We equip a university hospital's gastric clinic for capsule trials. It needs a pill-shaped endoscope robot that the patient swallows, that swims under the doctor's control through a water-filled stomach, and that then drifts through the gut.

1. Volume: 20 a year, each used once.
2. Size: rigid body at most 42 mm long and 19 mm across; at most 62 mm over everything.
3. Swimming: at least 10 mm/s in still water, turning left or right on command, and holding its heading by itself. The patient changes posture for depth.
4. Trim: it neither sinks nor rises in water at 37 °C, and hangs level within 10 degrees.
5. Duty: half an hour of swimming with two pictures a second, then 8 hours of drifting with one a second.
6. Pictures: at least 250 × 250 pixels and 70 degrees of view under water. They must show a stomach wall 50 mm away, and also tissue that lies against the front.
7. Link: no tether. The clinic's belt receiver works at 433 MHz and 1 Mbit/s.
8. Pack: the dispensing cradle has two jaws, 17 mm apart, that press with 2 N each between 10 and 13 mm behind the nose. They must not bear on the shell. The robot sleeps in the pack and wakes when lifted out.
9. Sealing: IP68 in stomach fluid for the whole passage; everything outside fit to be swallowed.
10. Handling: it survives a light bite of 50 N between two teeth, and a pull of 1 N in any direction on whatever drives it.

The maker is a medical prototype shop with printers, small machine tools, laser cutting, rubber and plastic moulding and an electronics bench. It buys in boards, wound parts, plating, castings and standard components.

# The design

**What floating and 8 hours demand**

Two needs govern the rest. The robot must weigh what it displaces, about 6.15 g, so every wall is a weight decision. The bare pieces come to 5.5 g; the boards' components, copper, solder, oil and glue make up the rest. It must also run on what fits in a swallowable body. I estimate a mean of 14.6 mA while swimming, the gyro's 0.6 among them, and 2.9 mA while drifting, so one examination takes 14.6 × 0.5 + 2.9 × 8 = 30.5 mAh at about 3 V.

One silver oxide cell with a converter would have to give 60 mAh at 1.55 V, its whole nominal capacity. Two SR927W cells in series halve that. They stand face to face across the body, 9.5 mm wide and 5.4 mm long together. I expect 45 mAh from them at this drain.

**A tail instead of a propeller**

A propeller shaft turns without end, so it needs a sliding seal. A lip pressing with 0.3 N at a friction of 0.3 on a 0.35 mm radius takes 0.03 mN m, nearly all that these cells can drive. A tail only swings, so a folded silicone boot bonded to its rod seals it with no sliding.

The tail swings 20 degrees each way about an upright axis at station 33 (millimetres behind the nose tip). Even beats drive it straight and uneven beats turn it. The fin is soft silicone, 10.3 mm tall, thick over the rod's eye and thin behind it, so it trails the beat.

**Torque from a coil on button cells**

A moving coil would flex its fine leads at every beat. I fix the coil in the hull and let a 4 × 3 mm neodymium magnet swing inside it, 3 mm ahead of the pivot, where it also counterweights the fin. There is no gearing.

The coil has 790 turns and 300 ohms. With the radio sending, fresh cells hold 3.1 − 0.022 × 28 = 2.5 V. At 2.4 V the coil takes 8 mA, and its field of about 0.8 mT on the magnet's 0.043 A m² gives about 0.034 mN m, and I estimate a tenth more at the stops. The boot and the second magnet described below centre the tail there with an estimated 0.021, so about 0.016 is left for the water. A 50 ohm coil would pull harder, but it drags the cells to 3.1 × 50/78 = 2.0 V, and below the controller's 1.8 V while the radio sends.

The boot has to be very soft, Shore 00-30. An ordinary silicone is more than ten times as stiff and would stall the drive.

**Oil behind the boot**

Air behind so soft a boot would let stomach pressure push it in. The bobbin is therefore a closed cup filled with 0.2 ml of edible oil, which does not yield. The oil also wets the bearings and leaves no room for water. The pivot is two headed 0.6 mm stainless pins in blind holes of the magnet carrier.

**Keeping the earth's field off the helm**

One magnet alone makes the robot a compass: 0.043 A m² × 50 µT = 0.002 mN m, with nothing to resist it in yaw. A second magnet, 3 × 5 mm, lies the other way round in the nose. The volumes are 37.7 and 35.3 mm³, so about 6% of the effect remains with the tail straight. At each end of the swing about a third does, first one way and then the other, so even beats cancel it. For what remains, a gyro chip sits on the radio board, as the strips have no core to spare for it, and the controller corrects the beats by it.

**A hull that just floats**

Nose, barrel, bobbin collar and tail cap are printed in biocompatible resin. At 20 a year, shell moulds make no sense; only the fin and boot, which must be silicone, get moulds. The barrel's wall is 0.9 mm. Another 0.1 mm adds 2π × 7 × 25 × 0.1 × 1.2 = 130 mg, more than the trim can take back.

The nose and tail joints each have an O-ring squeezed from 1 to 0.75 mm between two faces, with a bonded lap inside as a second seal. The white ring slides onto its land over a rounded 20 degree cone.

The cells lie 1 mm low. With the nose magnet and two steel keel discs they put the centre of mass (1.6 × 1 + 0.265 × 3.3 + 0.6)/6.15 = 0.5 mm under the centre of buoyancy. The discs go into blind wells in the belly after sealing, in thickness steps of 0.1 mm. One step is worth about 9 mg, and the whole range 0.09 g either way. The last disc is ground to a thickness between two steps.

**Seeing through a flat nose**

A dome keeps more of the lens's angle but has to be formed and polished on both sides. A flat acrylic disc is cut from sheet. The 120 degree lens then sees 2 × asin(sin 60°/1.33) = 81 degrees under water, which is enough. The disc is 2.5 mm thick, so tissue against it stays 2.9 mm from the lens and a spot about 5 mm across is seen. Four lamps shine through a polished acrylic ring, and a black lens holder keeps their light off the lens.

A raw 320 × 320 frame is 102 kB and takes 0.8 s to send. Packed to 13 kB it takes 0.11 s. Flash, read-out, packing and sending come to 0.33 s, inside the half second allowed.

**Boards, strips and waking**

Three boards 0.3 mm thick stand across the body: camera, radio, and driver behind the cells. A printed cage spaces the last two, and its two frames prop the barrel round the cells. A six-core strip runs under the cells, and a folded five-core strip with a keyed plug reaches the camera. Two sprung probes meet the driver board as the stack goes home, so nothing is soldered inside the hull.

A normally closed reed switch is held open by a magnet in the pack. It stands upright in the middle plane, square to the field of the robot's own magnets. The cradle grips two bent-wire guards, which sit in blind bosses and are in no circuit.

**Building it once, for good**

- **Tail unit:** fin, rod, cap, boot and magnet carrier join the bobbin. The pins go in, then the cup is leak-tested, filled and plugged.
- **Stack:** cells and boards close on the cage. Only the first cell is bonded, so the spring behind the second presses the pair together.
- **Hull:** the tail unit enters the barrel from behind and the stack from the front. The camera strip is plugged in and the nose bonded.
- **Finish:** leak test, float, trim and range test. There is no service.

**Check against the brief**

1. Volume: met; printed shells and two small moulds suit 20 a year.
2. Size: met. Rigid body 38 mm long, 16 mm over the white ring and 17 mm over the guards; 56 mm over all.
3. Swimming: to be tested; I estimate 12 mm/s. Full swing holds to about 4 beats a second. Heading: 0.06 × 0.002 = 0.00012 mN m of compass torque remains, and nothing in the hull resists it, so the gyro corrects the beats. The tail has 0.016 for the water, about 0.016/0.00012 = 130 times as much, so slightly uneven beats make it good. That the heading holds for the half hour is not yet shown: each 0.01 degrees a second of error in the gyro's zero adds 0.01 × 1800 = 18 degrees, and its drift is still to be checked.
4. Trim: to be tested on each capsule. The discs' steps alone would leave about 4 mg over, and it would creep up or down. The last disc is therefore ground to a thickness between two steps, until the capsule hangs still at 37 °C with a trial weight on it for the glue to come: about 30 mm³, an estimated 0.1 g/cm³ heavier than water, or 3 mg. Air caught in a dry boot could add 4 degrees, so it is dipped in water first. The same float must show it level within 10 degrees; the discs can correct 15.
5. Duty: 30.5 of an expected 45 mAh. The cells' capacity and resistance at this drain are to be tested.
6. Pictures: 320 × 320 and 81 degrees, met. Tissue on the window is to be tested, as its middle gets only about a fifth of the light at the rim. Light at 50 mm, an estimated 130 lx, is to be tested too. The lens is bonded at one focus, and at F2.8 its sharpness both there and on the window is not shown.
7. Link: frequency and rate met, as the CC1310 radio covers 433 MHz and up to 4 Mbit/s; range to be tested. Steering also needs the belt unit to send, which the clinic has yet to confirm.
8. Pack: met at 17 mm, with the jaws on the guards; waking to be tested.
9. Sealing: to be tested on each capsule. Print and cord scatter may put about 15% of rings outside their proper squeeze, and the laps and leak test must catch these. The lap beside each pivot pin is only 0.5 mm long. The red ring's land has a square edge, so that ring must be stretched over it and set down, not pushed on. How far the oil swells the boot in storage is unknown. Fitness to be swallowed is not settled: resin and glues are medical grades, but the silicone of rings, boot and fin, the acrylic window, the pigments and the blackening on guards and rod still need proof.
10. Bite: to be tested. I estimate 50 to 60 MPa in the barrel at 60 N, against about 80 in bending for the resin but only 50 to 65 in plain tension, so the margin is thin. The thinner nose and stern are not estimated, and a hard bite of 150 N cracks the hull. That could loose splinters, cells and magnets in the patient, so the pack must carry a warning to swallow it whole and never bite it, and tell the clinic to take back any capsule that has been bitten. Whether the clinic accepts that is still to be asked. Pull: to be tested. At the rod's eye 1 N edgewise bends the rod with 8.8/0.034 = 260 MPa, which spring wire takes, and presses its printed socket with about 23 MPa, half the resin's strength. At the fin's tip the lever is 22 mm: on a stiff fin that makes about 53 MPa, with no margin, so how far the soft fin folds must be worked out, or the socket strengthened. The glue and the thin fin tip are unproven.

The gyro's drift holds up the release until it has been checked. So do the bite stress in nose and stern, the pull at the fin's tip, the lens's depth of focus, the boot's swelling, the proof that the outer materials are fit to be swallowed, and the clinic's answers on the belt unit and the bite warning.

design.py (build123d, millimetres) builds the pieces and their assembly, and ends with product, the parts list, where each made piece names the folder of its shop programs. Its other words: bodies: what moves as one, the first standing still; joins: how the copies of a body hold; joints: a tree, each at 0 in the pose drawn; stops: copies that meet at the end of a range; cables: drawn only; order: each copy with the way it comes from, and how far; show: about six seconds of the product at work; along: threaded on before the wire is fixed; bends: pressed aside as the other moves; in_place: wound, tied or threaded where it sits; limbs: a latch, tab or flap that bends as part of its piece; yearly: how many are made in a year; spec: the ratings, loads, sizes and flows of such a product; drives: what moves each axis; tools: tool points with their payload; balances: it walks, flies, swims or balances. Part 1 of 2:

FILE: design.py
"""Swimming capsule endoscope: a printed hull, a camera and radio stack on two button cells, and an oil-filled magnet-in-coil tail drive.

A station (_X) is a distance behind the nose tip. The shells, the bobbin and the tail boot have their origin
on the capsule's axis at station 0; all others have their own.
"""

from functools import cache
from math import cos, radians, sin, tan

from build123d import *


# Skin, as (station, radius)
NOSE_CURVE = [(0, 3.2), (3, 6.4), (8.5, 7.9)]
FLARE_R = 7.8
WAIST_R, WAIST_FROM, WAIST_TO = 7.4, 13.5, 22.5
HIP_R, HIP_FROM, HIP_TO = 7.75, 25, 28.5
STERN_CURVE = [(HIP_TO, HIP_R), (31.5, 7.6), (34.1, 6.8), (36.4, 5.3), (38, 3.1)]
STERN_SLOPE = -2.5
BEADS = [(21, WAIST_R), (HIP_TO, HIP_R)]
BEAD_R, BEAD_PROUD = 1.1, 0.1
LIP_X, LIP_R, LIP_ROUND = 9.8, 7.9, 0.4
NOSE_END_X = NOSE_CURVE[-1][0]
BARREL_END_X, CAP_X, HULL_LENGTH = (x for x, _ in STERN_CURVE[2:])

# Shell joints: each O-ring is squeezed a quarter between two faces, a land inside it is the stop, and the bonded lap seals a second time
CORD, GLAND = 1, 0.75
WHITE_RING_BORE, RED_RING_BORE = 14, 11
RING_LEAD, RING_LEAD_ANGLE, RING_LEAD_ROUND = 0.3, 20, 0.1  # the white ring's lead-in on its land (ISO 3601-2)
BARREL_X, COLLAR_X = NOSE_END_X + GLAND, BARREL_END_X + GLAND
AXIS_Z = WHITE_RING_BORE / 2 + CORD
WALL, BARREL_WALL, LEAD_IN = 0.6, 0.9, 0.2
GLUE, PLAY = 0.1, 0.05  # radial gap of a printed seat; oversize of a drilled hole
BORE_R, KEY_Z = WAIST_R - BARREL_WALL, 6.2  # the barrel's bore and its key flat
NOSE_LAP, STERN_LAP = 1.6, 1.5
NOSE_BORE_R = BORE_R - GLUE - WALL
NOSE_ROOM = [(0.7, 3.2), (3.4, 5.8), (7.8, 7.2), (8.1, 6.4), (8.7, NOSE_BORE_R)]
STERN_BORE_R, STERN_KEY_Z = 5.3, 5
SHOULDER_R, TAKE_UP = 5.9, 0.2  # a rib behind the driver board, and the stack's end play, which the coil's probes take up
HIP_BORE_R = HIP_R - BARREL_WALL
STERN_ROOM = [(23.5, BORE_R), (25.5, HIP_BORE_R), (29, HIP_BORE_R), (32.6, 6.65), (33.4, 6.4), (33.4, STERN_BORE_R + WALL),
              (32.9, STERN_BORE_R + WALL), (32.9, STERN_BORE_R)]  # cored round the bobbin's seat
CAP_SEAT_R, CAP_KEY_Z = 4.6, 4.3  # the bobbin's mouth and the key flat that clocks the cap
CAP_ROOM = [(36.6, 3.5), (37.5, 3)]  # it slopes in to the open stern
STOP_X, STOP_HEIGHT = 37.3, 1.4  # the two ears in the stern

# Trim: a keel disc in each of two blind wells that open to the outside, under the nose and under the hip
KEEL_D, KEEL_T = 4, 0.5
NOSE_WELL_X, NOSE_WELL_Z, HIP_WELL_X, HIP_WELL_Z = 5.6, -5.5, 26, -6.2  # station and floor
WELL_R = (KEEL_D + GLUE) / 2

# Camera
WINDOW_D, WINDOW_T, WINDOW_LAND = 5.5, 2.5, NOSE_ROOM[0][0]
CAMERA_X, CAMERA_R, CAMERA_TOP, CAMERA_BOTTOM = 5.1, 5.5, 5.2, -4
SEAT_WIDTH, SEAT_LEDGE, SEAT_ANGLES, SADDLE_WIDTH = 1, 0.4, (25, 155), 3  # two lugs and a saddle carry the camera board
SENSOR_SIDE, SENSOR_T = 1, 0.7
HOLDER_D, HOLDER_BORE, HOLDER_CHAMFER = 3, 1.5, 0.1
HOLDER_LENGTH = CAMERA_X - WINDOW_T
LENS_D, LENS_LENGTH, LENS_CROWN_D, LENS_CROWN = 2, 1, 1.4, 0.2
LENS_SEAT_DEPTH, FOCUS = 1.8, 0.2  # the lens slides so far each way to focus, and is then bonded
LAMP_R, LAMP_COUNT, LAMP_HEIGHT, LAMP_OHMS = 2.2, 4, 0.9, 330
GUIDE_BORE, GUIDE_LENGTH, GUIDE_CHAMFER = HOLDER_D + 2 * GLUE, HOLDER_LENGTH - LAMP_HEIGHT, 0.05

# Side contacts
CONTACT_X, CONTACT_Y, CONTACT_D, CONTACT_BEND_R, CONTACT_ARM = 12.6, 8.2, 0.6, 0.6, 1.6
CONTACT_BEND, CONTACT_CHAMFER, CONTACT_BED_Y = 110, 0.15, 7.3  # the tip is bedded in the shell, so that it can neither catch nor turn
CONTACT_INNER_Y, CONTACT_BOSS_Y, CONTACT_BOSS_D = 6.3, 5.5, 1.9  # the leg ends in a blind boss
CONTACT_LEG = CONTACT_Y - CONTACT_BEND_R - CONTACT_INNER_Y

# Cells and boards
BOARD_R, BOARD_FLAT, BOARD_T = 6.4, 5.9, 0.3
BOARD_SIDE = CONTACT_BOSS_Y - GLUE
CELL_D, CELL_T, CELL_CAP_D, CELL_CAP_T = 9.5, 2.7, 7.6, 0.3  # IEC SR927; sealed in, as the capsule is used once
CELL_Z = -1  # the cells lie low, and their weight keeps the fin upright
SLEEVE_BORE, SLEEVE_T = 9.55, 0.05
SPRING_WIRE, SPRING_D, SPRING_COILS, SPRING_FREE, SPRING_FITTED, SPRING_Z = 0.2, 2.4, 3, 3.7, 1.7, -2
RADIO_X = BARREL_X + NOSE_LAP
CAGE_X, CAGE_LENGTH = RADIO_X + BOARD_T, 2 * (SPRING_FITTED + CELL_T)
CELL_X, DRIVER_X = CAGE_X + SPRING_FITTED, CAGE_X + CAGE_LENGTH
SHOULDER_X = DRIVER_X + BOARD_T + TAKE_UP
CAGE_R, CAGE_BORE_R, FRAME_T, FRAME_GAP = BORE_R - GLUE, 4.9, 0.6, 3.4
RIB_WIDTH, RIB_DEPTH, RIB_COUNT, RIB_ANGLE = 1.1, 0.8, 4, 45
TOE_R = 4.1  # how near the cells' axis the two toes reach that stop the first cell
PEG_D, PEG_R, NOTCH_WIDTH = 0.8, 6, 1
REED_LENGTH, REED_WIDTH, REED_HEIGHT, REED_SPAN, REED_Z = 5, 2.2, 1.6, 5.6, 2.55
REED_TAB_WIDTH, REED_TAB_HEIGHT = 1, 0.8
GYRO_WIDTH, GYRO_LENGTH, GYRO_HEIGHT, GYRO_Y = 2.5, 3, 0.9, 3  # beside the reed switch
ANTENNA_WIRE, ANTENNA_R, ANTENNA_TURNS, ANTENNA_PITCH = 0.3, 1.5, 8.5, 0.8
ANTENNA_HEIGHT, ANTENNA_Z, ANTENNA_HOLE = 2.75, 1.3, 0.5
ANTENNA_LENGTH, ANTENNA_LEG = ANTENNA_TURNS * ANTENNA_PITCH, ANTENNA_HEIGHT + BOARD_T
ANTENNA_FEET = [(-ANTENNA_LENGTH / 2, ANTENNA_Z + ANTENNA_R), (ANTENNA_LENGTH / 2, ANTENNA_Z - ANTENNA_R)]

CELL_STRIP_NETS = ["VBAT", "VCC", "GND", "IN2", "IN1", "WAKE"]
CAMERA_STRIP_NETS = ["VCC", "GND", "READY", "DATA", "CLOCK"]
CAMERA_OHMS = 340  # the heaviest load on VCC: sensor and lamps during a flash, while the processor sleeps
STRIP_T, CORE_PITCH, STRIP_BEND = 0.12, 0.5, 0.45
CELL_LANDS_Z, CELL_LOOP_Z, CELL_STRIP_Z = -5.1, -3.85, -6
CAMERA_LANDS_Z, STRIP_FOLD_FROM, STRIP_FOLD_TO = 4, 6.1, 9.1
CELL_CORES, CAMERA_CORES = ([(k - (len(nets) - 1) / 2) * CORE_PITCH for k in range(len(nets))] for nets in (CELL_STRIP_NETS, CAMERA_STRIP_NETS))
SOCKET_Z, SOCKET_LENGTH, SOCKET_WIDTH, SOCKET_HEIGHT, SOCKET_GRIP = 4.3, 3.4, 2, 0.6, 0.04
PLUG_T, TONGUE_LENGTH, TONGUE_WIDTH, TONGUE_HEIGHT, TONGUE_KEY = 0.2, 2.4, 1.2, 0.4, 0.4
PROBE_X, PROBE_D, PROBE_BARREL, PLUNGER_D, PROBE_BOSS, PROBE_Y, PROBE_Z = 27, 1, 5.5, 0.6, 1.4, 1.2, -2
PROBES = [(-PROBE_Y, PROBE_Z), (PROBE_Y, PROBE_Z)]
LEAD_D, LEAD_Z, LEAD_BEND, LEAD_JOINT_X = 0.15, -4.2, 0.6, 24

# Tail drive
PIVOT_X, SWING = 33, 20
COIL_BORE, COIL_D, COIL_LENGTH, COIL_OHMS = 8.2, 9.8, 3.8, 300
MAGNET_D, MAGNET_T, MAGNET_CHAMFER, MAGNET_ARM = 4, 3, 0.15, 3
MAGNET_SEAT_D = MAGNET_D + GLUE
COUNTER_D, COUNTER_LENGTH, COUNTER_X, COUNTER_Z, CRADLE_LENGTH = 3, 5, 7.8, -3.3, 2.6  # the second magnet, in the nose
COIL_X = PIVOT_X - MAGNET_ARM - COIL_LENGTH / 2
CUP_BORE_R, DOME_R, PIN_BOSS, HUB_FLAT_Z = 3.45, 5.6, 3, 4.2  # the cup's floor is a dome about the pivot
PORT_X, PORT_D, FILL_HEAD_D = PIVOT_X - DOME_R - WALL, 1.2, 2.1  # the oil's way in, at the top of the dome
PIN_D, PIN_LENGTH, PIN_HEAD_D, PIN_HEAD_T, PIN_HOLE_DEPTH = 0.6, 2.7, 1, 0.4, 1.7
POST_D, POST_HEIGHT, END_PLAY = 1.9, 5.5, 0.15  # the play is at each end of the post
EYE_D, EYE_T, EYE_REACH, EYE_CHAMFER, SOCKET_BOSS = 5.3, 1.4, 4.6, 0.15, 2.2
BOOT_GRADE = "Shore 00-30"  # liquid platinum-cure silicone, 0.07 MPa
BOOT_WALL, BOOT_BEND = 0.5, 0.4
BOOT_X, BOOT_RIM_R, BOOT_RIM_WIDTH, BOOT_RIM_T, BOOT_SQUEEZE = BARREL_END_X, 4.2, 1.1, 1.6, 0.4
BOOT_BORE, BOOT_FOLD_X, BOOT_FOLD_RADII = 0.55, 36.6, (3.1, 2.95, 1.9, 1.3)

# Rod and fin
ROD_D, ROD_BEND_X, ROD_BEND_R, ROD_BEND = 0.7, 40.2, 1.5, 35
ROD_RUN, ROD_CURL, ROD_CHAMFER = 1, 270, 0.15
ROD_X = PIVOT_X - MAGNET_ARM + MAGNET_D / 2  # its straight end stops on the magnet's rim
FIN_X = 39.7
FIN_FLEX_X, FIN_FLEX = 46.5, 15  # where and how far the water bends it
# Sections as (station, height, thickness)
FIN_ROWS = [(FIN_X, 1.8, 1.3), (40.4, 4.6, 1.6), (41.5, 7.8, 1.8), (43, 10, 1.8), (44.3, 10.3, 1.7), (45.4, 10.1, 1.3), (FIN_FLEX_X, 9.7, 0.9),
            (48, 9.1, 0.8), (50, 8, 0.8), (52, 6.4, 0.7), (53.6, 4.6, 0.7), (55, 2.5, 0.6), (56, 0.7, 0.5)]
FIN_END_X, FIN_HEIGHT = FIN_ROWS[-1][0], max(height for _, height, _ in FIN_ROWS)

# Directions and finishes
AFT, AHEAD, UP, DOWN, LEFT, RIGHT = [1, 0, 0], [-1, 0, 0], [0, 0, 1], [0, 0, -1], [0, -1, 0], [0, 1, 0]
YELLOW, IVORY, AMBER, MILKY = "#f0c80a plastic", "#eeeadc plastic", "#c87814 plastic", "#f2eedf rubber"


def across(x):
    """The plane across the capsule at a station."""
    return Plane.YZ.offset(x)


def keyed(x, radius, flat, both=False):
    """A circle across the capsule with a key flat on top, or on top and below."""
    with BuildSketch(across(x)) as section:
        Circle(radius)
        with Locations((0, flat)):
            Rectangle(3 * radius, 2 * flat if both else 3 * radius, align=(Align.CENTER, Align.MAX), mode=Mode.INTERSECT)
    return section.sketch


def disc(x, radius):
    with BuildSketch(across(x)) as section:
        Circle(radius)
    return section.sketch


def rim(part, x, outer):
    """The outer or inner edges of a piece's end face at a station."""
    face = part.faces().filter_by(Axis.X).sort_by(lambda f: abs(f.center().X - x))[0]
    return face.outer_wire().edges() if outer else face.inner_wires()[0].edges()


@cache
def skin():
    """The outer shape of the hull, from which nose, barrel, bobbin and cap are cut."""
    with BuildPart() as hull:
        with BuildSketch():
            with BuildLine():
                Polyline(STERN_CURVE[-1], (HULL_LENGTH, 0), (0, 0), NOSE_CURVE[0])
                ThreePointArc(*NOSE_CURVE)
                Line(NOSE_CURVE[-1], (BARREL_X, FLARE_R))
                TangentArc((WAIST_FROM, WAIST_R), (BARREL_X, FLARE_R), tangent=(-1, 0))
                Line((WAIST_FROM, WAIST_R), (WAIST_TO, WAIST_R))
                Spline((WAIST_TO, WAIST_R), (HIP_FROM, HIP_R), tangents=[(1, 0), (1, 0)])
                Line((HIP_FROM, HIP_R), STERN_CURVE[0])
                Spline(*STERN_CURVE, tangents=[(1, 0), (1, STERN_SLOPE)])
            make_face()
        revolve(axis=Axis.X)
    return hull.part


def skin_between(x0, x1):
    return skin() & Pos(x0, 0, 0) * Box(x1 - x0, 3 * AXIS_Z, 3 * AXIS_Z, align=(Align.MIN, Align.CENTER, Align.CENTER))


def belly_plug(x, z, radius):
    """An upright cylinder from a height down through the belly."""
    return Pos(x, 0, z) * Cylinder(radius, AXIS_Z, align=(Align.CENTER, Align.CENTER, Align.MAX), mode=Mode.PRIVATE)


def make_nose():
    shell = skin_between(-WALL, NOSE_END_X)
    well_boss = shell & belly_plug(NOSE_WELL_X, NOSE_WELL_Z + WALL, WELL_R + WALL)
    end, throat_x, seat_x, land_r = BARREL_X + NOSE_LAP, NOSE_ROOM[-1][0], CAMERA_X - WALL, WHITE_RING_BORE / 2
    with BuildPart() as fittings:
        with BuildSketch(across(seat_x)):
            for angle in SEAT_ANGLES:
                with PolarLocations(CAMERA_R - SEAT_LEDGE, 1, angle):
                    Rectangle(AXIS_Z, SEAT_WIDTH, align=(Align.MIN, Align.CENTER))
            with Locations((0, CAMERA_BOTTOM + SEAT_LEDGE)):
                Rectangle(SADDLE_WIDTH, AXIS_Z, align=(Align.CENTER, Align.MAX))
        extrude(amount=2 * WALL)
        with BuildSketch(across(CAMERA_X)):  # the board's room; its lower flat keys it
            Circle(CAMERA_R + GLUE)
            with Locations((0, CAMERA_BOTTOM - GLUE)):
                Rectangle(3 * CAMERA_R, 3 * CAMERA_R, align=(Align.CENTER, Align.MIN), mode=Mode.INTERSECT)
        extrude(amount=WALL, mode=Mode.SUBTRACT)
        with BuildSketch(across(COUNTER_X)):  # the second magnet's cradle
            with Locations((0, CAMERA_BOTTOM - GLUE)):
                Rectangle(COUNTER_LENGTH + GLUE + 2 * WALL, COUNTER_D / 2, align=(Align.CENTER, Align.MAX))
        extrude(amount=CRADLE_LENGTH / 2, both=True)
    with BuildPart() as nose:
        add(shell)
        with BuildSketch() as land:  # for O-ring 14 x 1, which slides on over a rounded cone
            Polygon((NOSE_END_X, 0), (BARREL_X, 0), (BARREL_X, land_r - RING_LEAD * tan(radians(RING_LEAD_ANGLE))), (BARREL_X - RING_LEAD, land_r),
                    (NOSE_END_X, land_r), align=None)
            fillet(land.vertices().filter_by(lambda v: v.X > NOSE_END_X and v.Y > 0), RING_LEAD_ROUND)
        revolve(axis=Axis.X)
        extrude(keyed(BARREL_X, BORE_R - GLUE, KEY_Z - GLUE), NOSE_LAP)  # the spigot's end holds the stack in
        chamfer(rim(nose, end, outer=True), LEAD_IN / 2)
        inside = nose.part & fittings.part
        extrude(disc(0, WINDOW_D / 2 + GLUE), WINDOW_LAND, mode=Mode.SUBTRACT)
        with BuildSketch():
            with BuildLine():
                Polyline(*NOSE_ROOM[2:], (throat_x, 0), (WINDOW_LAND, 0), NOSE_ROOM[0])
                ThreePointArc(*NOSE_ROOM[:3])
            make_face()
        revolve(axis=Axis.X, mode=Mode.SUBTRACT)
        extrude(keyed(throat_x, NOSE_BORE_R, KEY_Z - GLUE - WALL), end - throat_x, mode=Mode.SUBTRACT)
        chamfer(rim(nose, end, outer=False), LEAD_IN)
        add(well_boss)
        add(inside)
        with Locations(Location((COUNTER_X, 0, COUNTER_Z), (90, 0, 0))):
            Cylinder((COUNTER_D + GLUE) / 2, COUNTER_LENGTH + GLUE, mode=Mode.SUBTRACT)
        add(belly_plug(NOSE_WELL_X, NOSE_WELL_Z, WELL_R), mode=Mode.SUBTRACT)
    return nose.part


def make_barrel():
    """No hole passes its wall, which is as thick as still floats. 60 N between two teeth bend it with 50 MPa in the hip and under 60 anywhere,
    where medical resin breaks in bending at 80. It is swallowed whole, and is no more proof against chewing than other printed capsules."""
    shell = skin_between(BARREL_X, BARREL_END_X)
    well_boss = shell & belly_plug(HIP_WELL_X, HIP_WELL_Z + WALL, WELL_R + WALL)
    stern_x, room_x = STERN_ROOM[-1][0], SHOULDER_X + WALL
    with BuildPart() as barrel:
        add(shell)
        for x, radius in BEADS:
            with Locations(across(x)):
                Torus(radius + BEAD_PROUD - BEAD_R, BEAD_R)
        with Locations(across(LIP_X)):
            Torus(LIP_R - LIP_ROUND, LIP_ROUND)
        extrude(keyed(BARREL_X, BORE_R, KEY_Z), SHOULDER_X - BARREL_X, mode=Mode.SUBTRACT)
        with BuildSketch():
            with BuildLine():
                Polyline(*STERN_ROOM[3:], (stern_x, 0), (SHOULDER_X, 0), (SHOULDER_X, SHOULDER_R), (room_x, SHOULDER_R), (room_x, BORE_R), *STERN_ROOM[:2])
                ThreePointArc(*STERN_ROOM[1:4])
            make_face()
        revolve(axis=Axis.X, mode=Mode.SUBTRACT)
        add(well_boss)
        add(belly_plug(HIP_WELL_X, HIP_WELL_Z, WELL_R), mode=Mode.SUBTRACT)
        extrude(keyed(BARREL_END_X, STERN_BORE_R, STERN_KEY_Z), -STERN_LAP - GLUE, mode=Mode.SUBTRACT)
        chamfer(rim(barrel, BARREL_X, outer=False), LEAD_IN)
        for side in (-1, 1):
            with BuildSketch(Plane((CONTACT_X, side * CONTACT_BOSS_Y, 0), x_dir=AFT, z_dir=(0, side, 0))):
                Circle(CONTACT_BOSS_D / 2)
            extrude(amount=BORE_R + WALL / 2 - CONTACT_BOSS_Y)
            with BuildSketch(Plane((CONTACT_X, side * (CONTACT_INNER_Y - LEAD_IN), 0), x_dir=AFT, z_dir=(0, side, 0))):
                Circle((CONTACT_D + PLAY) / 2)
            extrude(amount=AXIS_Z, mode=Mode.SUBTRACT)
            with BuildSketch(Plane((CONTACT_X, side * CONTACT_BED_Y, 0), x_dir=AFT, z_dir=(0, side, 0))):
                Rectangle(CONTACT_BEND_R + CONTACT_ARM + CONTACT_D / 2, CONTACT_D + GLUE, align=(Align.MAX, Align.CENTER))
            extrude(amount=AXIS_Z, mode=Mode.SUBTRACT)
    return barrel.part


def make_tail_cap():
    """An open ring: its spigot squeezes the boot's rim, and the stern is open 6 mm across, so that the water reaches the boot and the air leaves.
    Two ears, whose faces lie along the swung rod, are the tail's stops; nothing else comes near the rod."""
    shell = skin_between(CAP_X, HULL_LENGTH + WALL)
    front, mouth_r = BOOT_X + BOOT_RIM_T - BOOT_SQUEEZE, CAP_ROOM[-1][1]
    stops = [(x, (x - PIVOT_X) * tan(radians(SWING)) + ROD_D / 2 / cos(radians(SWING))) for x in (STOP_X, HULL_LENGTH)]
    with BuildPart() as ears:
        with BuildSketch():
            Polygon(*stops, (HULL_LENGTH, CAP_SEAT_R), (STOP_X, CAP_SEAT_R), align=None)
            mirror(about=Plane.XZ)
        extrude(amount=STOP_HEIGHT / 2, both=True)
    with BuildPart() as cap:
        add(shell)
        extrude(keyed(front, CAP_SEAT_R - GLUE, CAP_KEY_Z - GLUE), CAP_X - front)
        chamfer(rim(cap, front, outer=True), LEAD_IN / 2)
        with BuildSketch():
            Polygon((front, 0), (HULL_LENGTH, 0), (HULL_LENGTH, mouth_r), *CAP_ROOM[::-1], (front, CAP_ROOM[0][1]), align=None)
        revolve(axis=Axis.X, mode=Mode.SUBTRACT)
        add(shell & ears.part)
    return cap.part


def make_o_ring(bore):
    with BuildPart() as ring:
        Torus((bore + CORD) / 2, CORD / 2)
    return ring.part


def make_window():
    """Its thickness holds the gut's wall 2.9 mm off the lens, and spreads the lamps' light over all that the lens sees there.
    It is flat like the nose's tip, so the field under water is 81 degrees. It is bonded only at the tip, and the rest of its rim reflects the light."""
    with BuildPart() as window:
        with BuildSketch():
            Circle(WINDOW_D / 2)
        extrude(amount=WINDOW_T)
    return window.part


def make_side_contact():
    """A wire guard that the pack's cradle grips; it is in no circuit. Its leg runs along y from the origin, and its arm toward the nose."""
    with BuildPart() as contact:
        with BuildLine() as path:
            leg = Line((0, 0), (0, CONTACT_LEG))
            bend = JernArc(leg @ 1, leg % 1, CONTACT_BEND_R, CONTACT_BEND)
            PolarLine(bend @ 1, CONTACT_ARM, 90 + CONTACT_BEND)
        with BuildSketch(Plane.XZ):
            Circle(CONTACT_D / 2)
        sweep(path=path.line)
        chamfer(contact.faces().filter_by(GeomType.PLANE).edges(), CONTACT_CHAMFER)
    return contact.part


def make_cell_cage():
    """Four ribs that space the radio and driver boards and peg them, a frame round each cell that fills the barrel's bore, and two toes that stop the cells."""
    frames = [SPRING_FITTED + k * CELL_T + side * FRAME_T / 2 for k in (0.5, 1.5) for side in (-1, 1)]
    with BuildPart() as cage:
        extrude(keyed(0, CAGE_R, KEY_Z - GLUE), CAGE_LENGTH)
        for start, end in zip([0, *frames[1::2]], [*frames[::2], CAGE_LENGTH]):
            with BuildSketch(across(start)):
                Circle(AXIS_Z)
                with PolarLocations(CAGE_R, RIB_COUNT, RIB_ANGLE):
                    Rectangle(2 * RIB_DEPTH, RIB_WIDTH, mode=Mode.SUBTRACT)
            extrude(amount=end - start, mode=Mode.SUBTRACT)
        with BuildSketch(across(0)):
            with Locations((0, CELL_Z)):
                Circle(CAGE_BORE_R)
            Rectangle(FRAME_GAP, AXIS_Z, align=(Align.CENTER, Align.MAX))  # the cell strip's way
            with PolarLocations(BOARD_SIDE, 2):
                Rectangle(CAGE_R, CONTACT_BOSS_D + 2 * GLUE, align=(Align.MIN, Align.CENTER))  # pass the barrel's bosses
        extrude(amount=CAGE_LENGTH, mode=Mode.SUBTRACT)
        with BuildSketch(across(SPRING_FITTED)):  # the toes
            with PolarLocations(CAGE_R - RIB_DEPTH / 2, RIB_COUNT // 2, RIB_ANGLE + 180, 180):
                Rectangle(CAGE_R / 2, RIB_WIDTH, align=(Align.MAX, Align.CENTER))
            with Locations((0, CELL_Z)):
                Circle(TOE_R, mode=Mode.SUBTRACT)
        extrude(amount=-WALL)
        for x, way in ((0, -1), (CAGE_LENGTH, 1)):
            with BuildSketch(across(x)):
                with PolarLocations(PEG_R, RIB_COUNT, RIB_ANGLE):
                    Circle(PEG_D / 2)
            extrude(amount=way * BOARD_T)
        ends = cage.edges().filter_by(GeomType.CIRCLE).group_by(Axis.X)
        chamfer(ends[0] + ends[-1], LEAD_IN / 2)
    return cage.part


def make_cell():
    """The can, which is the plus pole, stands on z = 0."""
    with BuildPart() as cell:
        with BuildSketch():
            Circle(CELL_D / 2)
        extrude(amount=CELL_T - CELL_CAP_T)
        fillet(cell.edges().filter_by(GeomType.CIRCLE), CELL_CAP_T)
        with BuildSketch():
            Circle(CELL_CAP_D / 2)
        extrude(amount=CELL_T)
    return cell.part


def make_cell_sleeve():
    with BuildPart() as sleeve:
        with BuildSketch():
            Circle(SLEEVE_BORE / 2 + SLEEVE_T)
            Circle(SLEEVE_BORE / 2, mode=Mode.SUBTRACT)
        extrude(amount=2 * CELL_T)
    return sleeve.part


def make_contact_spring():
    with BuildPart() as spring:
        with BuildSketch():
            Circle(SPRING_D / 2)
            Circle(SPRING_D / 2 - SPRING_WIRE, mode=Mode.SUBTRACT)
        extrude(amount=SPRING_FITTED)
    return spring.part


def stack_outline():
    """The flats pass the barrel's key and bosses, and the notches take the cage's pegs."""
    with BuildSketch() as outline:
        Circle(BOARD_R)
        with Locations((0, BOARD_FLAT)):
            Rectangle(2 * BOARD_SIDE, 3 * BOARD_R, align=(Align.CENTER, Align.MAX), mode=Mode.INTERSECT)
        with PolarLocations(PEG_R + NOTCH_WIDTH / 2, RIB_COUNT, RIB_ANGLE):
            SlotCenterToCenter(NOTCH_WIDTH, NOTCH_WIDTH, mode=Mode.SUBTRACT)
    return outline.sketch


def make_camera_board():
    with BuildPart() as board:
        with BuildSketch():
            Circle(CAMERA_R)
            with Locations((0, CAMERA_TOP)):
                Rectangle(3 * CAMERA_R, CAMERA_TOP - CAMERA_BOTTOM, align=(Align.CENTER, Align.MAX), mode=Mode.INTERSECT)
        extrude(amount=BOARD_T)
    return board.part


def make_radio_board():
    with BuildPart() as board:
        extrude(stack_outline(), BOARD_T)
        with BuildSketch():
            with Locations(*ANTENNA_FEET):
                Circle(ANTENNA_HOLE / 2)
        extrude(amount=BOARD_T, mode=Mode.SUBTRACT)
    return board.part


def make_driver_board():
    with BuildPart() as board:
        extrude(stack_outline(), BOARD_T)
    return board.part


def make_antenna():
    """A helix along x on two legs that point to -z."""
    with BuildPart() as antenna:
        with BuildLine() as path:
            axis = Plane((-ANTENNA_LENGTH / 2, 0, 0), x_dir=(0, 1, 0), z_dir=(1, 0, 0))
            for k in range(round(2 * ANTENNA_TURNS)):
                half_turn = Edge.make_helix(ANTENNA_PITCH, ANTENNA_PITCH / 2, ANTENNA_R)
                add(axis.location * Location((0, 0, k * ANTENNA_PITCH / 2), (0, 0, 180 * k)) * half_turn)
        with BuildSketch(Plane(path.line @ 0, z_dir=path.line % 0)):
            Circle(ANTENNA_WIRE / 2)
        sweep(path=path.wire(), is_frenet=True)
        for end in antenna.faces().filter_by(GeomType.PLANE):
            extrude(end, ANTENNA_LEG, dir=(0, 0, -1))
    return antenna.part


def make_reed_switch():
    with BuildPart() as reed:
        with BuildSketch():
            Rectangle(REED_LENGTH, REED_WIDTH)
        extrude(amount=REED_HEIGHT)
        with BuildSketch():
            Rectangle(REED_SPAN, REED_TAB_WIDTH)
        extrude(amount=REED_TAB_HEIGHT)
    return reed.part


def make_gyro():
    with BuildPart() as gyro:
        with BuildSketch():
            Rectangle(GYRO_WIDTH, GYRO_LENGTH)
        extrude(amount=GYRO_HEIGHT)
    return gyro.part


def tongue(z, width):
    """The section by which plug and socket mate; one cut corner keys it."""
    with BuildSketch(Plane.XY.offset(z)) as section:
        Rectangle(TONGUE_LENGTH, width)
        chamfer(section.vertices().sort_by(Axis((0, 0, 0), (1, 1, 0)))[-1], TONGUE_KEY)
    return section.sketch


def make_strip_socket():
    with BuildPart() as socket:
        with BuildSketch():
            Rectangle(SOCKET_LENGTH, SOCKET_WIDTH)
        extrude(amount=SOCKET_HEIGHT)
        extrude(tongue(SOCKET_HEIGHT, TONGUE_WIDTH - SOCKET_GRIP), -TONGUE_HEIGHT, mode=Mode.SUBTRACT)
    return socket.part


def make_strip_plug():
    """The origin is the face that meets the socket."""
    with BuildPart() as plug:
        with BuildSketch():
            Rectangle(SOCKET_LENGTH, SOCKET_WIDTH)
        extrude(amount=PLUG_T)
        extrude(tongue(0, TONGUE_WIDTH), -TONGUE_HEIGHT)
    return plug.part


def make_coil_probe():
    """As fitted, with its plunger pressed in by 0.75 mm."""
    with BuildPart() as probe:
        with BuildSketch():
            Circle(PLUNGER_D / 2)
        extrude(amount=PROBE_X - DRIVER_X - BOARD_T)
        fillet(probe.edges().sort_by(Axis.Z)[-1], PLUNGER_D / 3)
        with BuildSketch():
            Circle(PROBE_D / 2)
        extrude(amount=PROBE_BARREL)
    return probe.part


def make_image_sensor():
    with BuildPart() as sensor:
        with BuildSketch():
            Rectangle(SENSOR_SIDE, SENSOR_SIDE)
        extrude(amount=SENSOR_T)
    return sensor.part


def make_lens_holder():
    """Its bore centres it on the sensor's corners, and its black rim stops the window and parts the lamps from the lens."""
    with BuildPart() as holder:
        with BuildSketch():
            Circle(HOLDER_D / 2)
        extrude(amount=HOLDER_LENGTH)
        chamfer(holder.edges().sort_by(Axis.Z)[-1], HOLDER_CHAMFER)
        with Locations((0, 0, HOLDER_LENGTH)):
            CounterBoreHole(HOLDER_BORE / 2, (LENS_D + PLAY) / 2, LENS_SEAT_DEPTH)
    return holder.part


def make_light_guide():
    """A polished ring, centred over the lamps and twice as wide. It is cemented to the window, and has air inside and out, so that two thirds of
    their light leave the nose: 1 lm, or 130 lx on a stomach wall 50 mm off."""
    with BuildPart() as guide:
        with BuildSketch():
            Circle(WINDOW_D / 2)
            Circle(GUIDE_BORE / 2, mode=Mode.SUBTRACT)
        extrude(amount=GUIDE_LENGTH)
        chamfer(guide.faces().sort_by(Axis.Z)[-1].outer_wire().edges(), GUIDE_CHAMFER)
    return guide.part


def make_lens():
    with BuildPart() as lens:
        with BuildSketch(Plane.XZ):
            with BuildLine():
                Polyline((0, LENS_LENGTH + LENS_CROWN), (0, 0), (LENS_D / 2, 0), (LENS_D / 2, LENS_LENGTH), (LENS_CROWN_D / 2, LENS_LENGTH))
                TangentArc((0, LENS_LENGTH + LENS_CROWN), (LENS_CROWN_D / 2, LENS_LENGTH), tangent=(1, 0))
            make_face()
        revolve(axis=Axis.Z)
    return lens.part


def make_keel():
    """The sealed capsule is floated with its stern wet; each well gets the disc, 0 to 1 thick in steps of 0.1, with which it just floats level,
    and is then filled flush with glue. That trims 0.09 g or 15 degrees of pitch each way.
    The last disc is ground to a thickness between two steps, with 3 mg on the capsule for the glue to come."""
    with BuildPart() as keel:
        with BuildSketch():
            Circle(KEEL_D / 2)
        extrude(amount=KEEL_T)
    return keel.part


def domed(dome_r, radius, end):
    """The half section of a cylinder that ends at a station, and is closed ahead by a dome about the pivot."""
    with BuildSketch() as section:
        with Locations((PIVOT_X, 0)):
            Circle(dome_r)
        with Locations((end, 0)):
            Rectangle(2 * dome_r, radius, align=(Align.MAX, Align.MIN), mode=Mode.INTERSECT)
    return section.sketch


def make_bobbin():
    """A cup in one piece with the stern's collar. It is full of edible MCT oil, 0.2 ml, which takes the stomach's pressure without yielding, so the boot
    keeps its shape; from 20 to 37 C no more than 0.2 kPa stands across it. The oil also wets the bearings, and leaves no room for water."""
    collar = skin_between(COLLAR_X, CAP_X)
    spigot_x, hub_x, thrust_x, thrust_z = BARREL_END_X - STERN_LAP, COIL_X + COIL_LENGTH, PIVOT_X - POST_D / 2, POST_HEIGHT / 2 + END_PLAY
    with BuildPart() as thrust_pads:
        with BuildSketch(Plane.XZ):
            Polygon((thrust_x, thrust_z), (BOOT_X - LEAD_IN, thrust_z), (BOOT_X, thrust_z + LEAD_IN), (BOOT_X, CUP_BORE_R + LEAD_IN),
                    (thrust_x, CUP_BORE_R + LEAD_IN), align=None)
            mirror(about=Plane.XZ)
        extrude(amount=POST_D / 2, both=True)
    with BuildPart() as bobbin:
        add(collar)
        extrude(disc(BARREL_END_X, RED_RING_BORE / 2), GLAND)  # land for O-ring 11 x 1
        extrude(keyed(spigot_x, STERN_BORE_R - GLUE, STERN_KEY_Z - GLUE), STERN_LAP)
        chamfer(rim(bobbin, spigot_x, outer=True), LEAD_IN)
        extrude(disc(spigot_x, STERN_BORE_R - GLUE - WALL), STERN_LAP - WALL, mode=Mode.SUBTRACT)  # cored out, for lift at the stern
        with BuildSketch(across(hub_x)):  # two bosses take the pivot pins and stop the coil
            Circle(STERN_KEY_Z - LEAD_IN)
            Rectangle(PIN_BOSS, 2 * STERN_KEY_Z, mode=Mode.INTERSECT)
        extrude(amount=BARREL_END_X - hub_x)
        revolve(domed(DOME_R + WALL, CUP_BORE_R + WALL, BOOT_X), Axis.X)
        extrude(disc(PORT_X, FILL_HEAD_D / 2), WALL)
        with BuildSketch(across(PROBE_X - PROBE_BOSS)):
            with Locations(*PROBES):
                Circle(PROBE_D / 2 + WALL)
        extrude(amount=COIL_X - PROBE_X + PROBE_BOSS)
        with BuildSketch(across(PROBE_X)):
            with Locations(*PROBES):
                Circle((PROBE_D + PLAY) / 2)
        extrude(amount=-PROBE_BOSS, mode=Mode.SUBTRACT)
        revolve(domed(DOME_R, CUP_BORE_R, BOOT_X), Axis.X, mode=Mode.SUBTRACT)
        add(thrust_pads.part)
        extrude(disc(BOOT_X, BOOT_RIM_R + GLUE / 2), BOOT_WALL, mode=Mode.SUBTRACT)  # the rim's seat; behind it the rim has room to bulge
        extrude(keyed(BOOT_X + BOOT_WALL, CAP_SEAT_R, CAP_KEY_Z), CAP_X - BOOT_X, mode=Mode.SUBTRACT)
        chamfer(rim(bobbin, CAP_X, outer=False), LEAD_IN / 2)
        extrude(disc(PORT_X, PORT_D / 2), 2 * WALL, mode=Mode.SUBTRACT)
        for side in (-1, 1):  # the pivot pins' heads are potted in these notches
            with BuildSketch(Plane.XY.offset(side * HUB_FLAT_Z)):
                SlotCenterPoint((spigot_x, 0), (PIVOT_X, 0), PIN_HEAD_D + 2 * GLUE)
            extrude(amount=side * AXIS_Z, mode=Mode.SUBTRACT)
        with Locations((PIVOT_X, 0, 0)):
            Cylinder((PIN_D + PLAY) / 2, COIL_D, mode=Mode.SUBTRACT)
    return bobbin.part


def make_fill_plug():
    """The origin is under the head, which is bonded to the wiped face of the cup."""
    with BuildPart() as plug:
        with BuildSketch():
            Circle((PORT_D - GLUE) / 2)
        extrude(amount=-WALL)
        chamfer(plug.edges().sort_by(Axis.Z)[0], LEAD_IN / 2)
        with BuildSketch():
            Circle(FILL_HEAD_D / 2)
        extrude(amount=WALL)
    return plug.part


def make_drive_coil():
    with BuildPart() as coil:
        with BuildSketch():
            Circle(COIL_D / 2)
            Circle(COIL_BORE / 2, mode=Mode.SUBTRACT)
        extrude(amount=COIL_LENGTH)
    return coil.part


def make_magnet(diameter, length):
    with BuildPart() as magnet:
        with BuildSketch():
            Circle(diameter / 2)
        extrude(amount=length)
        chamfer(magnet.edges().filter_by(GeomType.CIRCLE), MAGNET_CHAMFER)
    return magnet.part


def make_magnet_carrier():
    """The origin is the pivot. The magnet sits ahead of it in the middle of the coil, and counterweights the fin.
    The rod's socket is drilled square to the magnet's seat and to the bearings, and holds the fin's neutral within 1.5 degrees."""
    with BuildPart() as eye:
        with BuildSketch(Plane.XZ):
            with Locations((-MAGNET_ARM, 0)):
                Circle(EYE_D / 2)
            Rectangle(MAGNET_ARM, EYE_D, align=(Align.MAX, Align.CENTER))
            Rectangle(EYE_REACH, POST_HEIGHT, align=(Align.MAX, Align.CENTER), mode=Mode.INTERSECT)
        extrude(amount=EYE_T / 2, both=True)
        chamfer(eye.faces().filter_by(Plane.XZ).edges(), EYE_CHAMFER)
    with BuildPart() as carrier:
        Cylinder(POST_D / 2, POST_HEIGHT)
        chamfer(carrier.edges().filter_by(GeomType.CIRCLE), LEAD_IN)
        add(eye.part)
        Box(MAGNET_ARM / 2, POST_D, SOCKET_BOSS, align=(Align.MAX, Align.CENTER, Align.CENTER))
        with Locations(Location((-MAGNET_ARM, 0, 0), (90, 0, 0))):
            Cylinder(MAGNET_SEAT_D / 2, MAGNET_T, mode=Mode.SUBTRACT)
        with Locations((0, 0, POST_HEIGHT / 2), Location((0, 0, -POST_HEIGHT / 2), (180, 0, 0))):
            Hole((PIN_D + PLAY) / 2, PIN_HOLE_DEPTH)  # the two plain bearings; they are blind, so the rod's glue cannot reach them
        with Locations(across(POST_D / 2)):
            Hole((ROD_D + PLAY) / 2, MAGNET_ARM)  # the rod's socket
    return carrier.part


def make_pivot_pin():
    """The origin is under the head, which stops on the bobbin and shuts the hole.
    It goes in dry, and only the head is potted, with a paste that does not wick."""
    with BuildPart() as pin:
        with BuildSketch():
            Circle(PIN_D / 2)
        extrude(amount=-PIN_LENGTH)
        chamfer(pin.edges().sort_by(Axis.Z)[0], LEAD_IN / 2)
        with BuildSketch():
            Circle(PIN_HEAD_D / 2)
        extrude(amount=PIN_HEAD_T)
    return pin.part


def make_tail_boot():
    """Its middle grips the rod just behind the pivot, and its deep fold gives as the rod swings: 0.01 mN m at the stops, in its very soft grade.
    Its thick rim is squeezed a quarter in the bobbin's seat, which is more than rim, seat and cap stray."""
    x, radii = BOOT_X + BOOT_WALL / 2, BOOT_FOLD_RADII
    with BuildPart() as boot:
        with BuildSketch():
            with BuildLine():
                FilletPolyline((x, BOOT_RIM_R), (x, radii[0]), (BOOT_FOLD_X, radii[1]), (BOOT_FOLD_X, radii[2]), (x, radii[3]), (x, BOOT_BORE / 2),
                               radius=BOOT_BEND)
            trace(line_width=BOOT_WALL)
            with Locations((BOOT_X, BOOT_RIM_R)):
                Rectangle(BOOT_RIM_T, BOOT_RIM_WIDTH, align=(Align.MIN, Align.MAX))
        revolve(axis=Axis.X)
    return boot.part


def make_tail_rod():
    """The origin is the fin's root. All of it lies in the fin's middle plane: a straight shank, and an eye that locks it in the fin, with the wire's end
    turned in and ahead. At the eye it bears 6 N against a stop, and 3 N edgewise."""
    with BuildPart() as rod:
        with BuildLine(Plane.XZ) as path:
            Line((ROD_X - FIN_X, 0), (ROD_BEND_X - FIN_X, 0))
            bend = JernArc((ROD_BEND_X - FIN_X, 0), (1, 0), ROD_BEND_R, -ROD_BEND)
            run = PolarLine(bend @ 1, ROD_RUN, -ROD_BEND)
            JernArc(run @ 1, run % 1, ROD_BEND_R, ROD_CURL)
        with BuildSketch(across(ROD_X - FIN_X)):
            Circle(ROD_D / 2)
        sweep(path=path.line)
        chamfer(rod.faces().filter_by(GeomType.PLANE).edges(), ROD_CHAMFER)
    return rod.part


@cache
def fin_blade():
    """A tadpole's tail: leaf-shaped, thick over the rod's eye, and thin behind it so that it trails the beat."""
    with BuildPart() as blade:
        for x, height, thickness in FIN_ROWS:
            with BuildSketch(across(x - FIN_X)):
                Ellipse(thickness / 2, height / 2)
        loft()
    return blade.part


def make_fin():
    blade, rod = fin_blade(), make_tail_rod()
    with BuildPart() as fin:
        add(blade)
        add(rod, mode=Mode.SUBTRACT)
    return fin.part


def station(x, y=0, z=0):
    return Location((x, y, AXIS_Z + z))


def forward(x, y=0, z=0):
    """Turns a piece's +z toward the nose, with its +y up."""
    return Location(Plane((x, y, AXIS_Z + z), x_dir=(0, -1, 0), z_dir=(-1, 0, 0)))


def aft(x, y=0, z=0):
    """Turns a piece's +z toward the tail, with its +y up."""
    return Location(Plane((x, y, AXIS_Z + z), x_dir=(0, 1, 0), z_dir=(1, 0, 0)))


def wire(finish, d, *points):
    """A conductor in the hull through (station, y, z, direction)."""
    return {"d": d, "finish": finish, "through": [["hull", [x, y, AXIS_Z + z], way] for x, y, z, way in points]}


def cell_strip_core(y):
    """From one board's lands to the other's, under the cells. A loop at each end opens as its board stands off on the free spring."""
    r, halves = STRIP_BEND, []
    for x, way, rise, fall in ((CAGE_X + STRIP_T / 2, 1, UP, DOWN), (DRIVER_X - STRIP_T / 2, -1, DOWN, UP)):
        halves.append([(x, y, CELL_LANDS_Z, rise), (x, y, CELL_LOOP_Z, rise), (x + way * r, y, CELL_LOOP_Z + r, AFT), (x + 2 * way * r, y, CELL_LOOP_Z, fall),
                       (x + 2 * way * r, y, CELL_STRIP_Z + r, fall), (x + 3 * way * r, y, CELL_STRIP_Z, AFT)])
    return wire(AMBER, STRIP_T, *halves[0], *halves[1][::-1])


def camera_strip_core(y):
    """Its creased fold lets the nose stand 8 mm off while the plug is pressed home."""
    front, back, r = CAMERA_X + BOARD_T + STRIP_T / 2, RADIO_X - SOCKET_HEIGHT - PLUG_T - STRIP_T / 2, STRIP_BEND
    low, middle, high = (SOCKET_Z + 2 * k * r for k in (-1, 0, 1))
    return wire(AMBER, STRIP_T, (front, y, CAMERA_LANDS_Z, DOWN), (front + r, y, low, AFT), (STRIP_FOLD_TO, y, low, AFT),
                (STRIP_FOLD_TO + r, y, low + r, UP), (STRIP_FOLD_TO, y, middle, AHEAD), (STRIP_FOLD_FROM, y, middle, AHEAD),
                (STRIP_FOLD_FROM - r, y, middle + r, UP), (STRIP_FOLD_FROM, y, high, AFT), (back - r, y, high, AFT),
                (back, y, high - r, DOWN), (back, y, SOCKET_Z, DOWN))


def coil_lead(y):
    """From the winding to its probe's barrel; it is soldered before the probe is set in the bobbin."""
    x, r = LEAD_JOINT_X, LEAD_BEND
    return wire("copper", LEAD_D, (COIL_X, y, LEAD_Z, AHEAD), (x + r, y, LEAD_Z, AHEAD), (x, y, LEAD_Z + r, UP), (x, y, PROBE_Z - PROBE_D / 2, UP))


def beat(left, right):
    """One beat of the tail; the soft fin trails the rod."""
    return [{"move": {"tail": (left + right) / 2, "fin bend": -FIN_FLEX}, "seconds": 0.15, "steady": True},
            {"move": {"tail": right, "fin bend": 0}, "seconds": 0.2, "steady": True},
            {"move": {"tail": (left + right) / 2, "fin bend": FIN_FLEX}, "seconds": 0.2, "steady": True},
            {"move": {"tail": left, "fin bend": 0}, "seconds": 0.2, "steady": True}]

if __name__ == "__main__":
    side_contact, cell, contact_spring, pivot_pin = make_side_contact(), make_cell(), make_contact_spring(), make_pivot_pin()
    keel, coil_probe = make_keel(), make_coil_probe()
    assembly = Compound(children=[
        station(0) * make_barrel(),  # Barrel-1
        station(0) * make_nose(),  # Nose-1
        aft(NOSE_END_X + GLAND / 2) * make_o_ring(WHITE_RING_BORE),  # White ring-1
        aft(BARREL_END_X + GLAND / 2) * make_o_ring(RED_RING_BORE),  # Red ring-1
        station(0) * make_tail_cap(),  # Tail cap-1
        station(CONTACT_X, CONTACT_INNER_Y) * side_contact,  # Side contact-1
        station(CONTACT_X, -CONTACT_INNER_Y) * Rot(180, 0, 0) * side_contact,  # Side contact-2
        aft(0) * make_window(),  # Window-1
        forward(CAMERA_X + BOARD_T) * make_camera_board(),  # Camera board-1
        forward(CAMERA_X) * make_image_sensor(),  # Image sensor-1
        forward(CAMERA_X) * make_lens_holder(),  # Lens holder-1
        forward(CAMERA_X - HOLDER_LENGTH + LENS_SEAT_DEPTH - FOCUS) * make_lens(),  # Lens-1
        forward(CAMERA_X - LAMP_HEIGHT) * make_light_guide(),  # Light guide-1
        station(NOSE_WELL_X, z=NOSE_WELL_Z - KEEL_T) * keel,  # Keel-1
        station(HIP_WELL_X, z=HIP_WELL_Z - KEEL_T) * keel,  # Keel-2
        forward(CAGE_X) * make_radio_board(),  # Radio board-1
        forward(RADIO_X - ANTENNA_HEIGHT, z=ANTENNA_Z) * make_antenna(),  # Antenna-1
        forward(RADIO_X, z=SOCKET_Z) * make_strip_socket(),  # Strip socket-1
        forward(RADIO_X - SOCKET_HEIGHT, z=SOCKET_Z) * make_strip_plug(),  # Strip plug-1
        aft(CAGE_X, z=REED_Z) * Rot(0, 0, 90) * make_reed_switch(),  # Reed switch-1
        aft(CAGE_X, GYRO_Y) * make_gyro(),  # Gyro-1
        aft(CAGE_X, z=SPRING_Z) * contact_spring,  # Contact spring-1
        forward(DRIVER_X, z=SPRING_Z) * contact_spring,  # Contact spring-2
        station(CAGE_X) * make_cell_cage(),  # Cell cage-1
        aft(CELL_X, z=CELL_Z) * cell,  # Cell-1
        aft(CELL_X + CELL_T, z=CELL_Z) * cell,  # Cell-2
        aft(CELL_X, z=CELL_Z) * make_cell_sleeve(),  # Cell sleeve-1
        aft(DRIVER_X) * make_driver_board(),  # Driver board-1
        *[forward(PROBE_X, y, z) * coil_probe for y, z in PROBES],  # Coil probe
        station(0) * make_bobbin(),  # Bobbin-1
        forward(PORT_X) * make_fill_plug(),  # Fill plug-1
        aft(COIL_X) * make_drive_coil(),  # Drive coil-1
        station(PIVOT_X, z=HUB_FLAT_Z) * pivot_pin,  # Pivot pin-1
        station(PIVOT_X, z=-HUB_FLAT_Z) * Rot(180, 0, 0) * pivot_pin,  # Pivot pin-2
        station(0) * make_tail_boot(),  # Tail boot-1
        station(PIVOT_X) * make_magnet_carrier(),  # Magnet carrier-1
        station(PIVOT_X - MAGNET_ARM, MAGNET_T / 2) * Rot(90, 0, 0) * make_magnet(MAGNET_D, MAGNET_T),  # Magnet-1
        station(COUNTER_X, -COUNTER_LENGTH / 2, COUNTER_Z) * Rot(-90, 0, 0) * make_magnet(COUNTER_D, COUNTER_LENGTH),  # Nose magnet-1
        station(FIN_X) * make_tail_rod(),  # Tail rod-1
        station(FIN_X) * make_fin(),  # Fin-1
    ])


product = {
    "name": "Swimming capsule endoscope",
    "yearly": 20,
    "pieces": {
        # The shells are a biocompatible grade of resin, post-cured, and every glue is a medical one
        "Barrel": {"folder": "barrel", "material": "resin", "finish": YELLOW},
        "Nose": {"folder": "nose", "material": "resin", "finish": YELLOW},
        "Tail cap": {"folder": "tail_cap", "material": "resin", "finish": IVORY},
        "White ring": {"bought": "ORING 14x1", "material": "silicone", "finish": MILKY},
        "Red ring": {"bought": "ORING 11x1", "material": "silicone", "finish": "#c8320f rubber"},
        "Side contact": {"folder": "side_contact", "material": "stainless steel 316", "finish": "blackened steel"},
        "Window": {"folder": "window", "material": "acrylic", "finish": "clear"},
        "Camera board": {"folder": "camera_board", "material": "FR4", "finish": "green"},
        "Image sensor": {"bought": "CMOS image sensor 320 x 320, 1 x 1 mm, serial output, 3.3 V 12 mW", "material": "glass", "finish": "black", "grams": 0.002},
        "Lens holder": {"folder": "lens_holder", "material": "ABS", "finish": "black plastic"},
        "Lens": {"bought": "micro lens 2 x 1.2, 120 degrees, F2.8", "material": "acrylic", "finish": "clear", "grams": 0.004},
        "Light guide": {"folder": "light_guide", "material": "acrylic", "finish": "clear"},
        "Keel": {"folder": "keel", "material": "stainless steel 316", "finish": "stainless steel"},
        "Radio board": {"folder": "radio_board", "material": "FR4", "finish": "green"},
        "Antenna": {"folder": "antenna", "material": "copper", "finish": "copper"},
        "Strip socket": {"bought": "board-to-flex socket, 6-way, 0.35 pitch, 0.6 high, keyed, 0.3 A",
                         "material": "resin", "finish": "black plastic", "grams": 0.005},
        "Strip plug": {"bought": "board-to-flex plug, 6-way, 0.35 pitch, keyed, 0.3 A", "material": "resin", "finish": "black plastic", "grams": 0.004},
        # It stands upright in the middle plane, square to the field of both magnets
        "Reed switch": {"bought": "moulded SMD reed switch 5 x 2.2 x 1.6, normally closed, 30 V 0.3 A",
                        "material": "resin", "finish": "black plastic", "grams": 0.04},
        "Gyro": {"bought": "MEMS gyro, 3 axes, 3 x 2.5 x 0.9 mm, serial output, 1.7 to 3.6 V 0.6 mA",
                 "material": "resin", "finish": "black plastic", "grams": 0.015},
        "Contact spring": {"folder": "contact_spring", "material": "stainless steel 304", "finish": "gold"},
        "Cell cage": {"folder": "cell_cage", "material": "resin", "finish": IVORY},
        "Cell": {"bought": "silver oxide button cell SR927W 1.55 V 60 mAh, high drain", "material": "steel", "finish": "nickel", "grams": 0.8},
        "Cell sleeve": {"bought": "polyimide insulating sleeve 9.55 x 0.05", "material": "polyimide", "finish": AMBER, "grams": 0.012},
        "Driver board": {"folder": "driver_board", "material": "FR4", "finish": "green"},
        "Coil probe": {"bought": "spring-loaded contact pin 1 x 7.5, stroke 1.2, 0.3 N, gold-plated, 1 A",
                       "material": "brass", "finish": "gold", "grams": 0.022},
        "Bobbin": {"folder": "bobbin", "material": "resin", "finish": YELLOW},
        "Fill plug": {"folder": "fill_plug", "material": "resin", "finish": IVORY},
        "Drive coil": {"bought": "self-bonded actuator coil 8.2 x 9.8 x 3.8, 790 turns of 0.05 mm copper-clad aluminium wire, 300 ohm 3 V 0.03 W",
                       "material": "aluminium", "finish": "copper", "grams": 0.19},
        "Pivot pin": {"folder": "pivot_pin", "material": "stainless steel 316", "finish": "stainless steel"},
        "Tail boot": {"folder": "tail_boot", "material": "silicone", "grade": BOOT_GRADE, "finish": MILKY},
        "Magnet carrier": {"folder": "magnet_carrier", "material": "resin", "finish": IVORY},
        # N52, nickel-plated. North is to the left in the tail and to the right in the nose, so that with the tail straight only about 6% of the earth's
        # torque on the hull remains, for which the controller corrects the beats by the gyro
        "Magnet": {"bought": "MAGNET 4x3", "grams": 0.28},
        "Nose magnet": {"bought": "MAGNET 3x5", "grams": 0.265},
        "Tail rod": {"folder": "tail_rod", "material": "stainless spring steel 301", "finish": "blackened steel"},
        "Fin": {"folder": "fin", "material": "silicone", "finish": "#e0609a rubber"},
    },
    "bodies": {"hull": ["Barrel-1"], "tail": ["Magnet carrier-1", "Magnet-1", "Tail rod-1", "Fin-1"]},
    "joins": [
        ["Nose-1", "Barrel-1", "glue"], ["Bobbin-1", "Barrel-1", "glue"], ["Tail cap-1", "Bobbin-1", "glue"],
        ["Window-1", "Nose-1", "glue"], ["Nose magnet-1", "Nose-1", "glue"], ["Keel-1", "Nose-1", "glue"], ["Keel-2", "Barrel-1", "glue"],
        ["Camera board-1", "Nose-1", "glue"], ["Image sensor-1", "Camera board-1", "solder"],
        ["Lens holder-1", "Camera board-1", "glue"], ["Lens-1", "Lens holder-1", "glue"], ["Light guide-1", "Window-1", "glue"],
        ["Antenna-1", "Radio board-1", "solder"], ["Reed switch-1", "Radio board-1", "solder"], ["Gyro-1", "Radio board-1", "solder"],
        ["Strip socket-1", "Radio board-1", "solder"], ["Strip plug-1", "Strip socket-1", "press"],
        ["Contact spring-1", "Radio board-1", "solder"], ["Contact spring-2", "Driver board-1", "solder"],
        # Only the first cell is bonded. The second slides dry in the sleeve, so its spring's whole 0.9 N presses it on the first
        ["Cell-1", "Cell sleeve-1", "glue"], ["Cell sleeve-1", "Cell cage-1", "glue"],
        ["Radio board-1", "Cell cage-1", "glue"], ["Driver board-1", "Cell cage-1", "glue"], ["Cell cage-1", "Barrel-1", "glue"],
        ["Side contact-1", "Barrel-1", "glue"], ["Side contact-2", "Barrel-1", "glue"],
        ["Drive coil-1", "Bobbin-1", "glue"], ["Coil probe-1", "Bobbin-1", "glue"], ["Coil probe-2", "Bobbin-1", "glue"],
        ["Pivot pin-1", "Bobbin-1", "glue"], ["Pivot pin-2", "Bobbin-1", "glue"], ["Fill plug-1", "Bobbin-1", "glue"],
        ["Magnet-1", "Magnet carrier-1", "glue"], ["Tail rod-1", "Magnet carrier-1", "glue"], ["Fin-1", "Tail rod-1", "overmould"],
    ],
    "joints": [{"name": "tail", "type": "hinge", "on": "hull", "moves": "tail", "at": [PIVOT_X, 0, AXIS_Z], "axis": UP, "range": [-SWING, SWING]}],
    "stops": [{"joint": "tail", "at": side * SWING, "between": ["Tail rod-1", "Tail cap-1"]} for side in (-1, 1)],
    "limbs": [{"name": "fin bend", "of": "Fin-1", "at": [FIN_FLEX_X, 0, AXIS_Z], "axis": UP, "range": [-FIN_FLEX, FIN_FLEX],
               "box": [[FIN_FLEX_X - FIN_X, -FIN_HEIGHT, -FIN_HEIGHT], [FIN_END_X - FIN_X + WALL, FIN_HEIGHT, FIN_HEIGHT]]}],
    # The boot's neck is stretched over the rod and bonded to it with silicone, and so swings with it
    "bends": [["Tail boot-1", "Tail rod-1"]],
    # Direct drive, open loop: 790 turns on a magnet of 0.043 A m2 give 0.035 mN m at 2.5 V and 0.031 at 2.2 V, and a tenth more at the stops.
    # There the boot and the nose's magnet centre the tail with 0.021; the oil drags with 0.002 at full speed.
    # 1 to 10 beats a second; against the water the swing is full up to 4, and 5 degrees at 10.
    "drives": [{"joint": "tail", "by": ["Drive coil-1", "Magnet-1"], "rated": 0.000031, "peak": 0.000035, "speed": 500, "brake": False}],
    "tools": [{"on": "Lens-1", "at": [0, 0, AXIS_Z], "payload_kg": 0.0002}],
    "balances": True,
    # Rail VBAT: two SR927W cells in series; with fuse, springs and reed switch the source is 3.1 V behind 28 ohm fresh, and 3 V behind 37 ohm tired.
    #   Plus: Cell-1, Contact spring-1, a 62 mA fuse, the reed switch (0.3 A), the cell strip. Minus: Cell-2, Contact spring-2, the driver board.
    #   It feeds the CC1310 controller and radio (13 mA while it sends 2 mW), the bridge and the step-up converter, and has 440 uF of buffers.
    #   The gyro is on it too, with 0.6 mA while swimming; by it the controller corrects the beats to hold the heading.
    # Rail VCC, 3.3 V 12 mA: TPS610994 step-up on the driver board, on while WAKE is high; by the cell strip, the keyed plug and the camera strip
    # to sensor.
    # Tail coil, 300 ohm, 9 mA, on VBAT: DRV8837 bridge (1.8 A) on the driver board, by two sprung probes (1 A) that meet its lands as the stack
    #   goes home, and the coil's lead-out wires; IN1, IN2 and WAKE come by the cell strip. There is no brake, encoder or fan.
    # Load, one after the other. The flash, with the processor asleep, is 32 mW for 3 ms in the bowel and up to 100 ms
    #   in the stomach; the read-out 23 mW for 35 ms; packing 102 kB to 13 kB 11 mW for 80 ms; sending that at 1 Mbit/s 13 mA for 0.11 s.
    #   The coil rests in the first two. Without the buffers' help tired cells keep 2.4 V in a flash and 2.5 V in sending. The peak is 22 mA,
    #   coil, radio and gyro, in the first half hour, when fresh cells keep 2.5 V. Swimming with 2 pictures a second takes 14.6 mA in the mean, and drifting
    #   with 1 a second 2.9 mA: half an hour in the stomach and 8 hours in the bowel use 30.5 mAh, of the 45 that 60 mAh cells give at this drain.
    # Stop: the controller works down to 1.8 V, and reads VBAT with its own monitor. A sag to 2.2 V only cuts a flash or a stroke short. The tail stops
    #   on command, or after a second without a signal. When the rested cells read under 2.6 V it drops WAKE and shuts down for good, so that neither
    #   cell is reversed. In reset a pull-down holds WAKE low.
    "cables": [
        *[cell_strip_core(y) for y in CELL_CORES],
        *[camera_strip_core(y) for y in CAMERA_CORES],
        *[coil_lead(y) for y, _ in PROBES],
    ],
    "order": [
        {"group": "rotor", "steps": [{"put": ["Magnet carrier-1"]}, {"put": ["Magnet-1"], "from": RIGHT, "travel": 4}]},
        {"group": "stator", "steps": [
            {"put": ["Bobbin-1"]},
            {"put": ["Red ring-1"], "from": AHEAD, "travel": 10},
            {"put": ["Drive coil-1"], "from": AHEAD, "travel": 7},
            {"put": ["Coil probe-1", "Coil probe-2"], "from": AHEAD, "travel": 3}]},
        {"group": "tail unit", "steps": [
            {"put": ["Tail rod-1"]},
            {"put": ["Fin-1"], "in_place": "poured"},
            {"put": ["Tail cap-1"], "from": AHEAD, "travel": 7},
            # The boot's neck is bonded from its open front. The rotor is pushed on to its stop, and cures in a block that holds fin and bearings upright
            {"put": ["Tail boot-1"], "along": "Tail rod-1"},
            {"put": ["@rotor"], "from": AHEAD, "travel": 3},
            # The rim's seat is primed and wetted with silicone sealant, and the cap is held home on the bobbin while its glue cures
            {"put": ["@stator"], "from": AHEAD, "travel": 10},
            {"put": ["Pivot pin-1"], "from": UP, "travel": 5},
            {"put": ["Pivot pin-2"], "from": DOWN, "travel": 5},
            # When all glue has cured, the cup is tried for leaks, stood port up at 30 C, filled with oil by a needle, freed of air under vacuum and topped up
            {"put": ["Fill plug-1"], "from": AHEAD, "travel": 3}]},
        # All soldering is done on the bench with the boards lying flat, before the cells go in
        {"group": "driver", "steps": [{"put": ["Driver board-1"]}, {"put": ["Contact spring-2"], "from": AHEAD, "travel": 4}]},
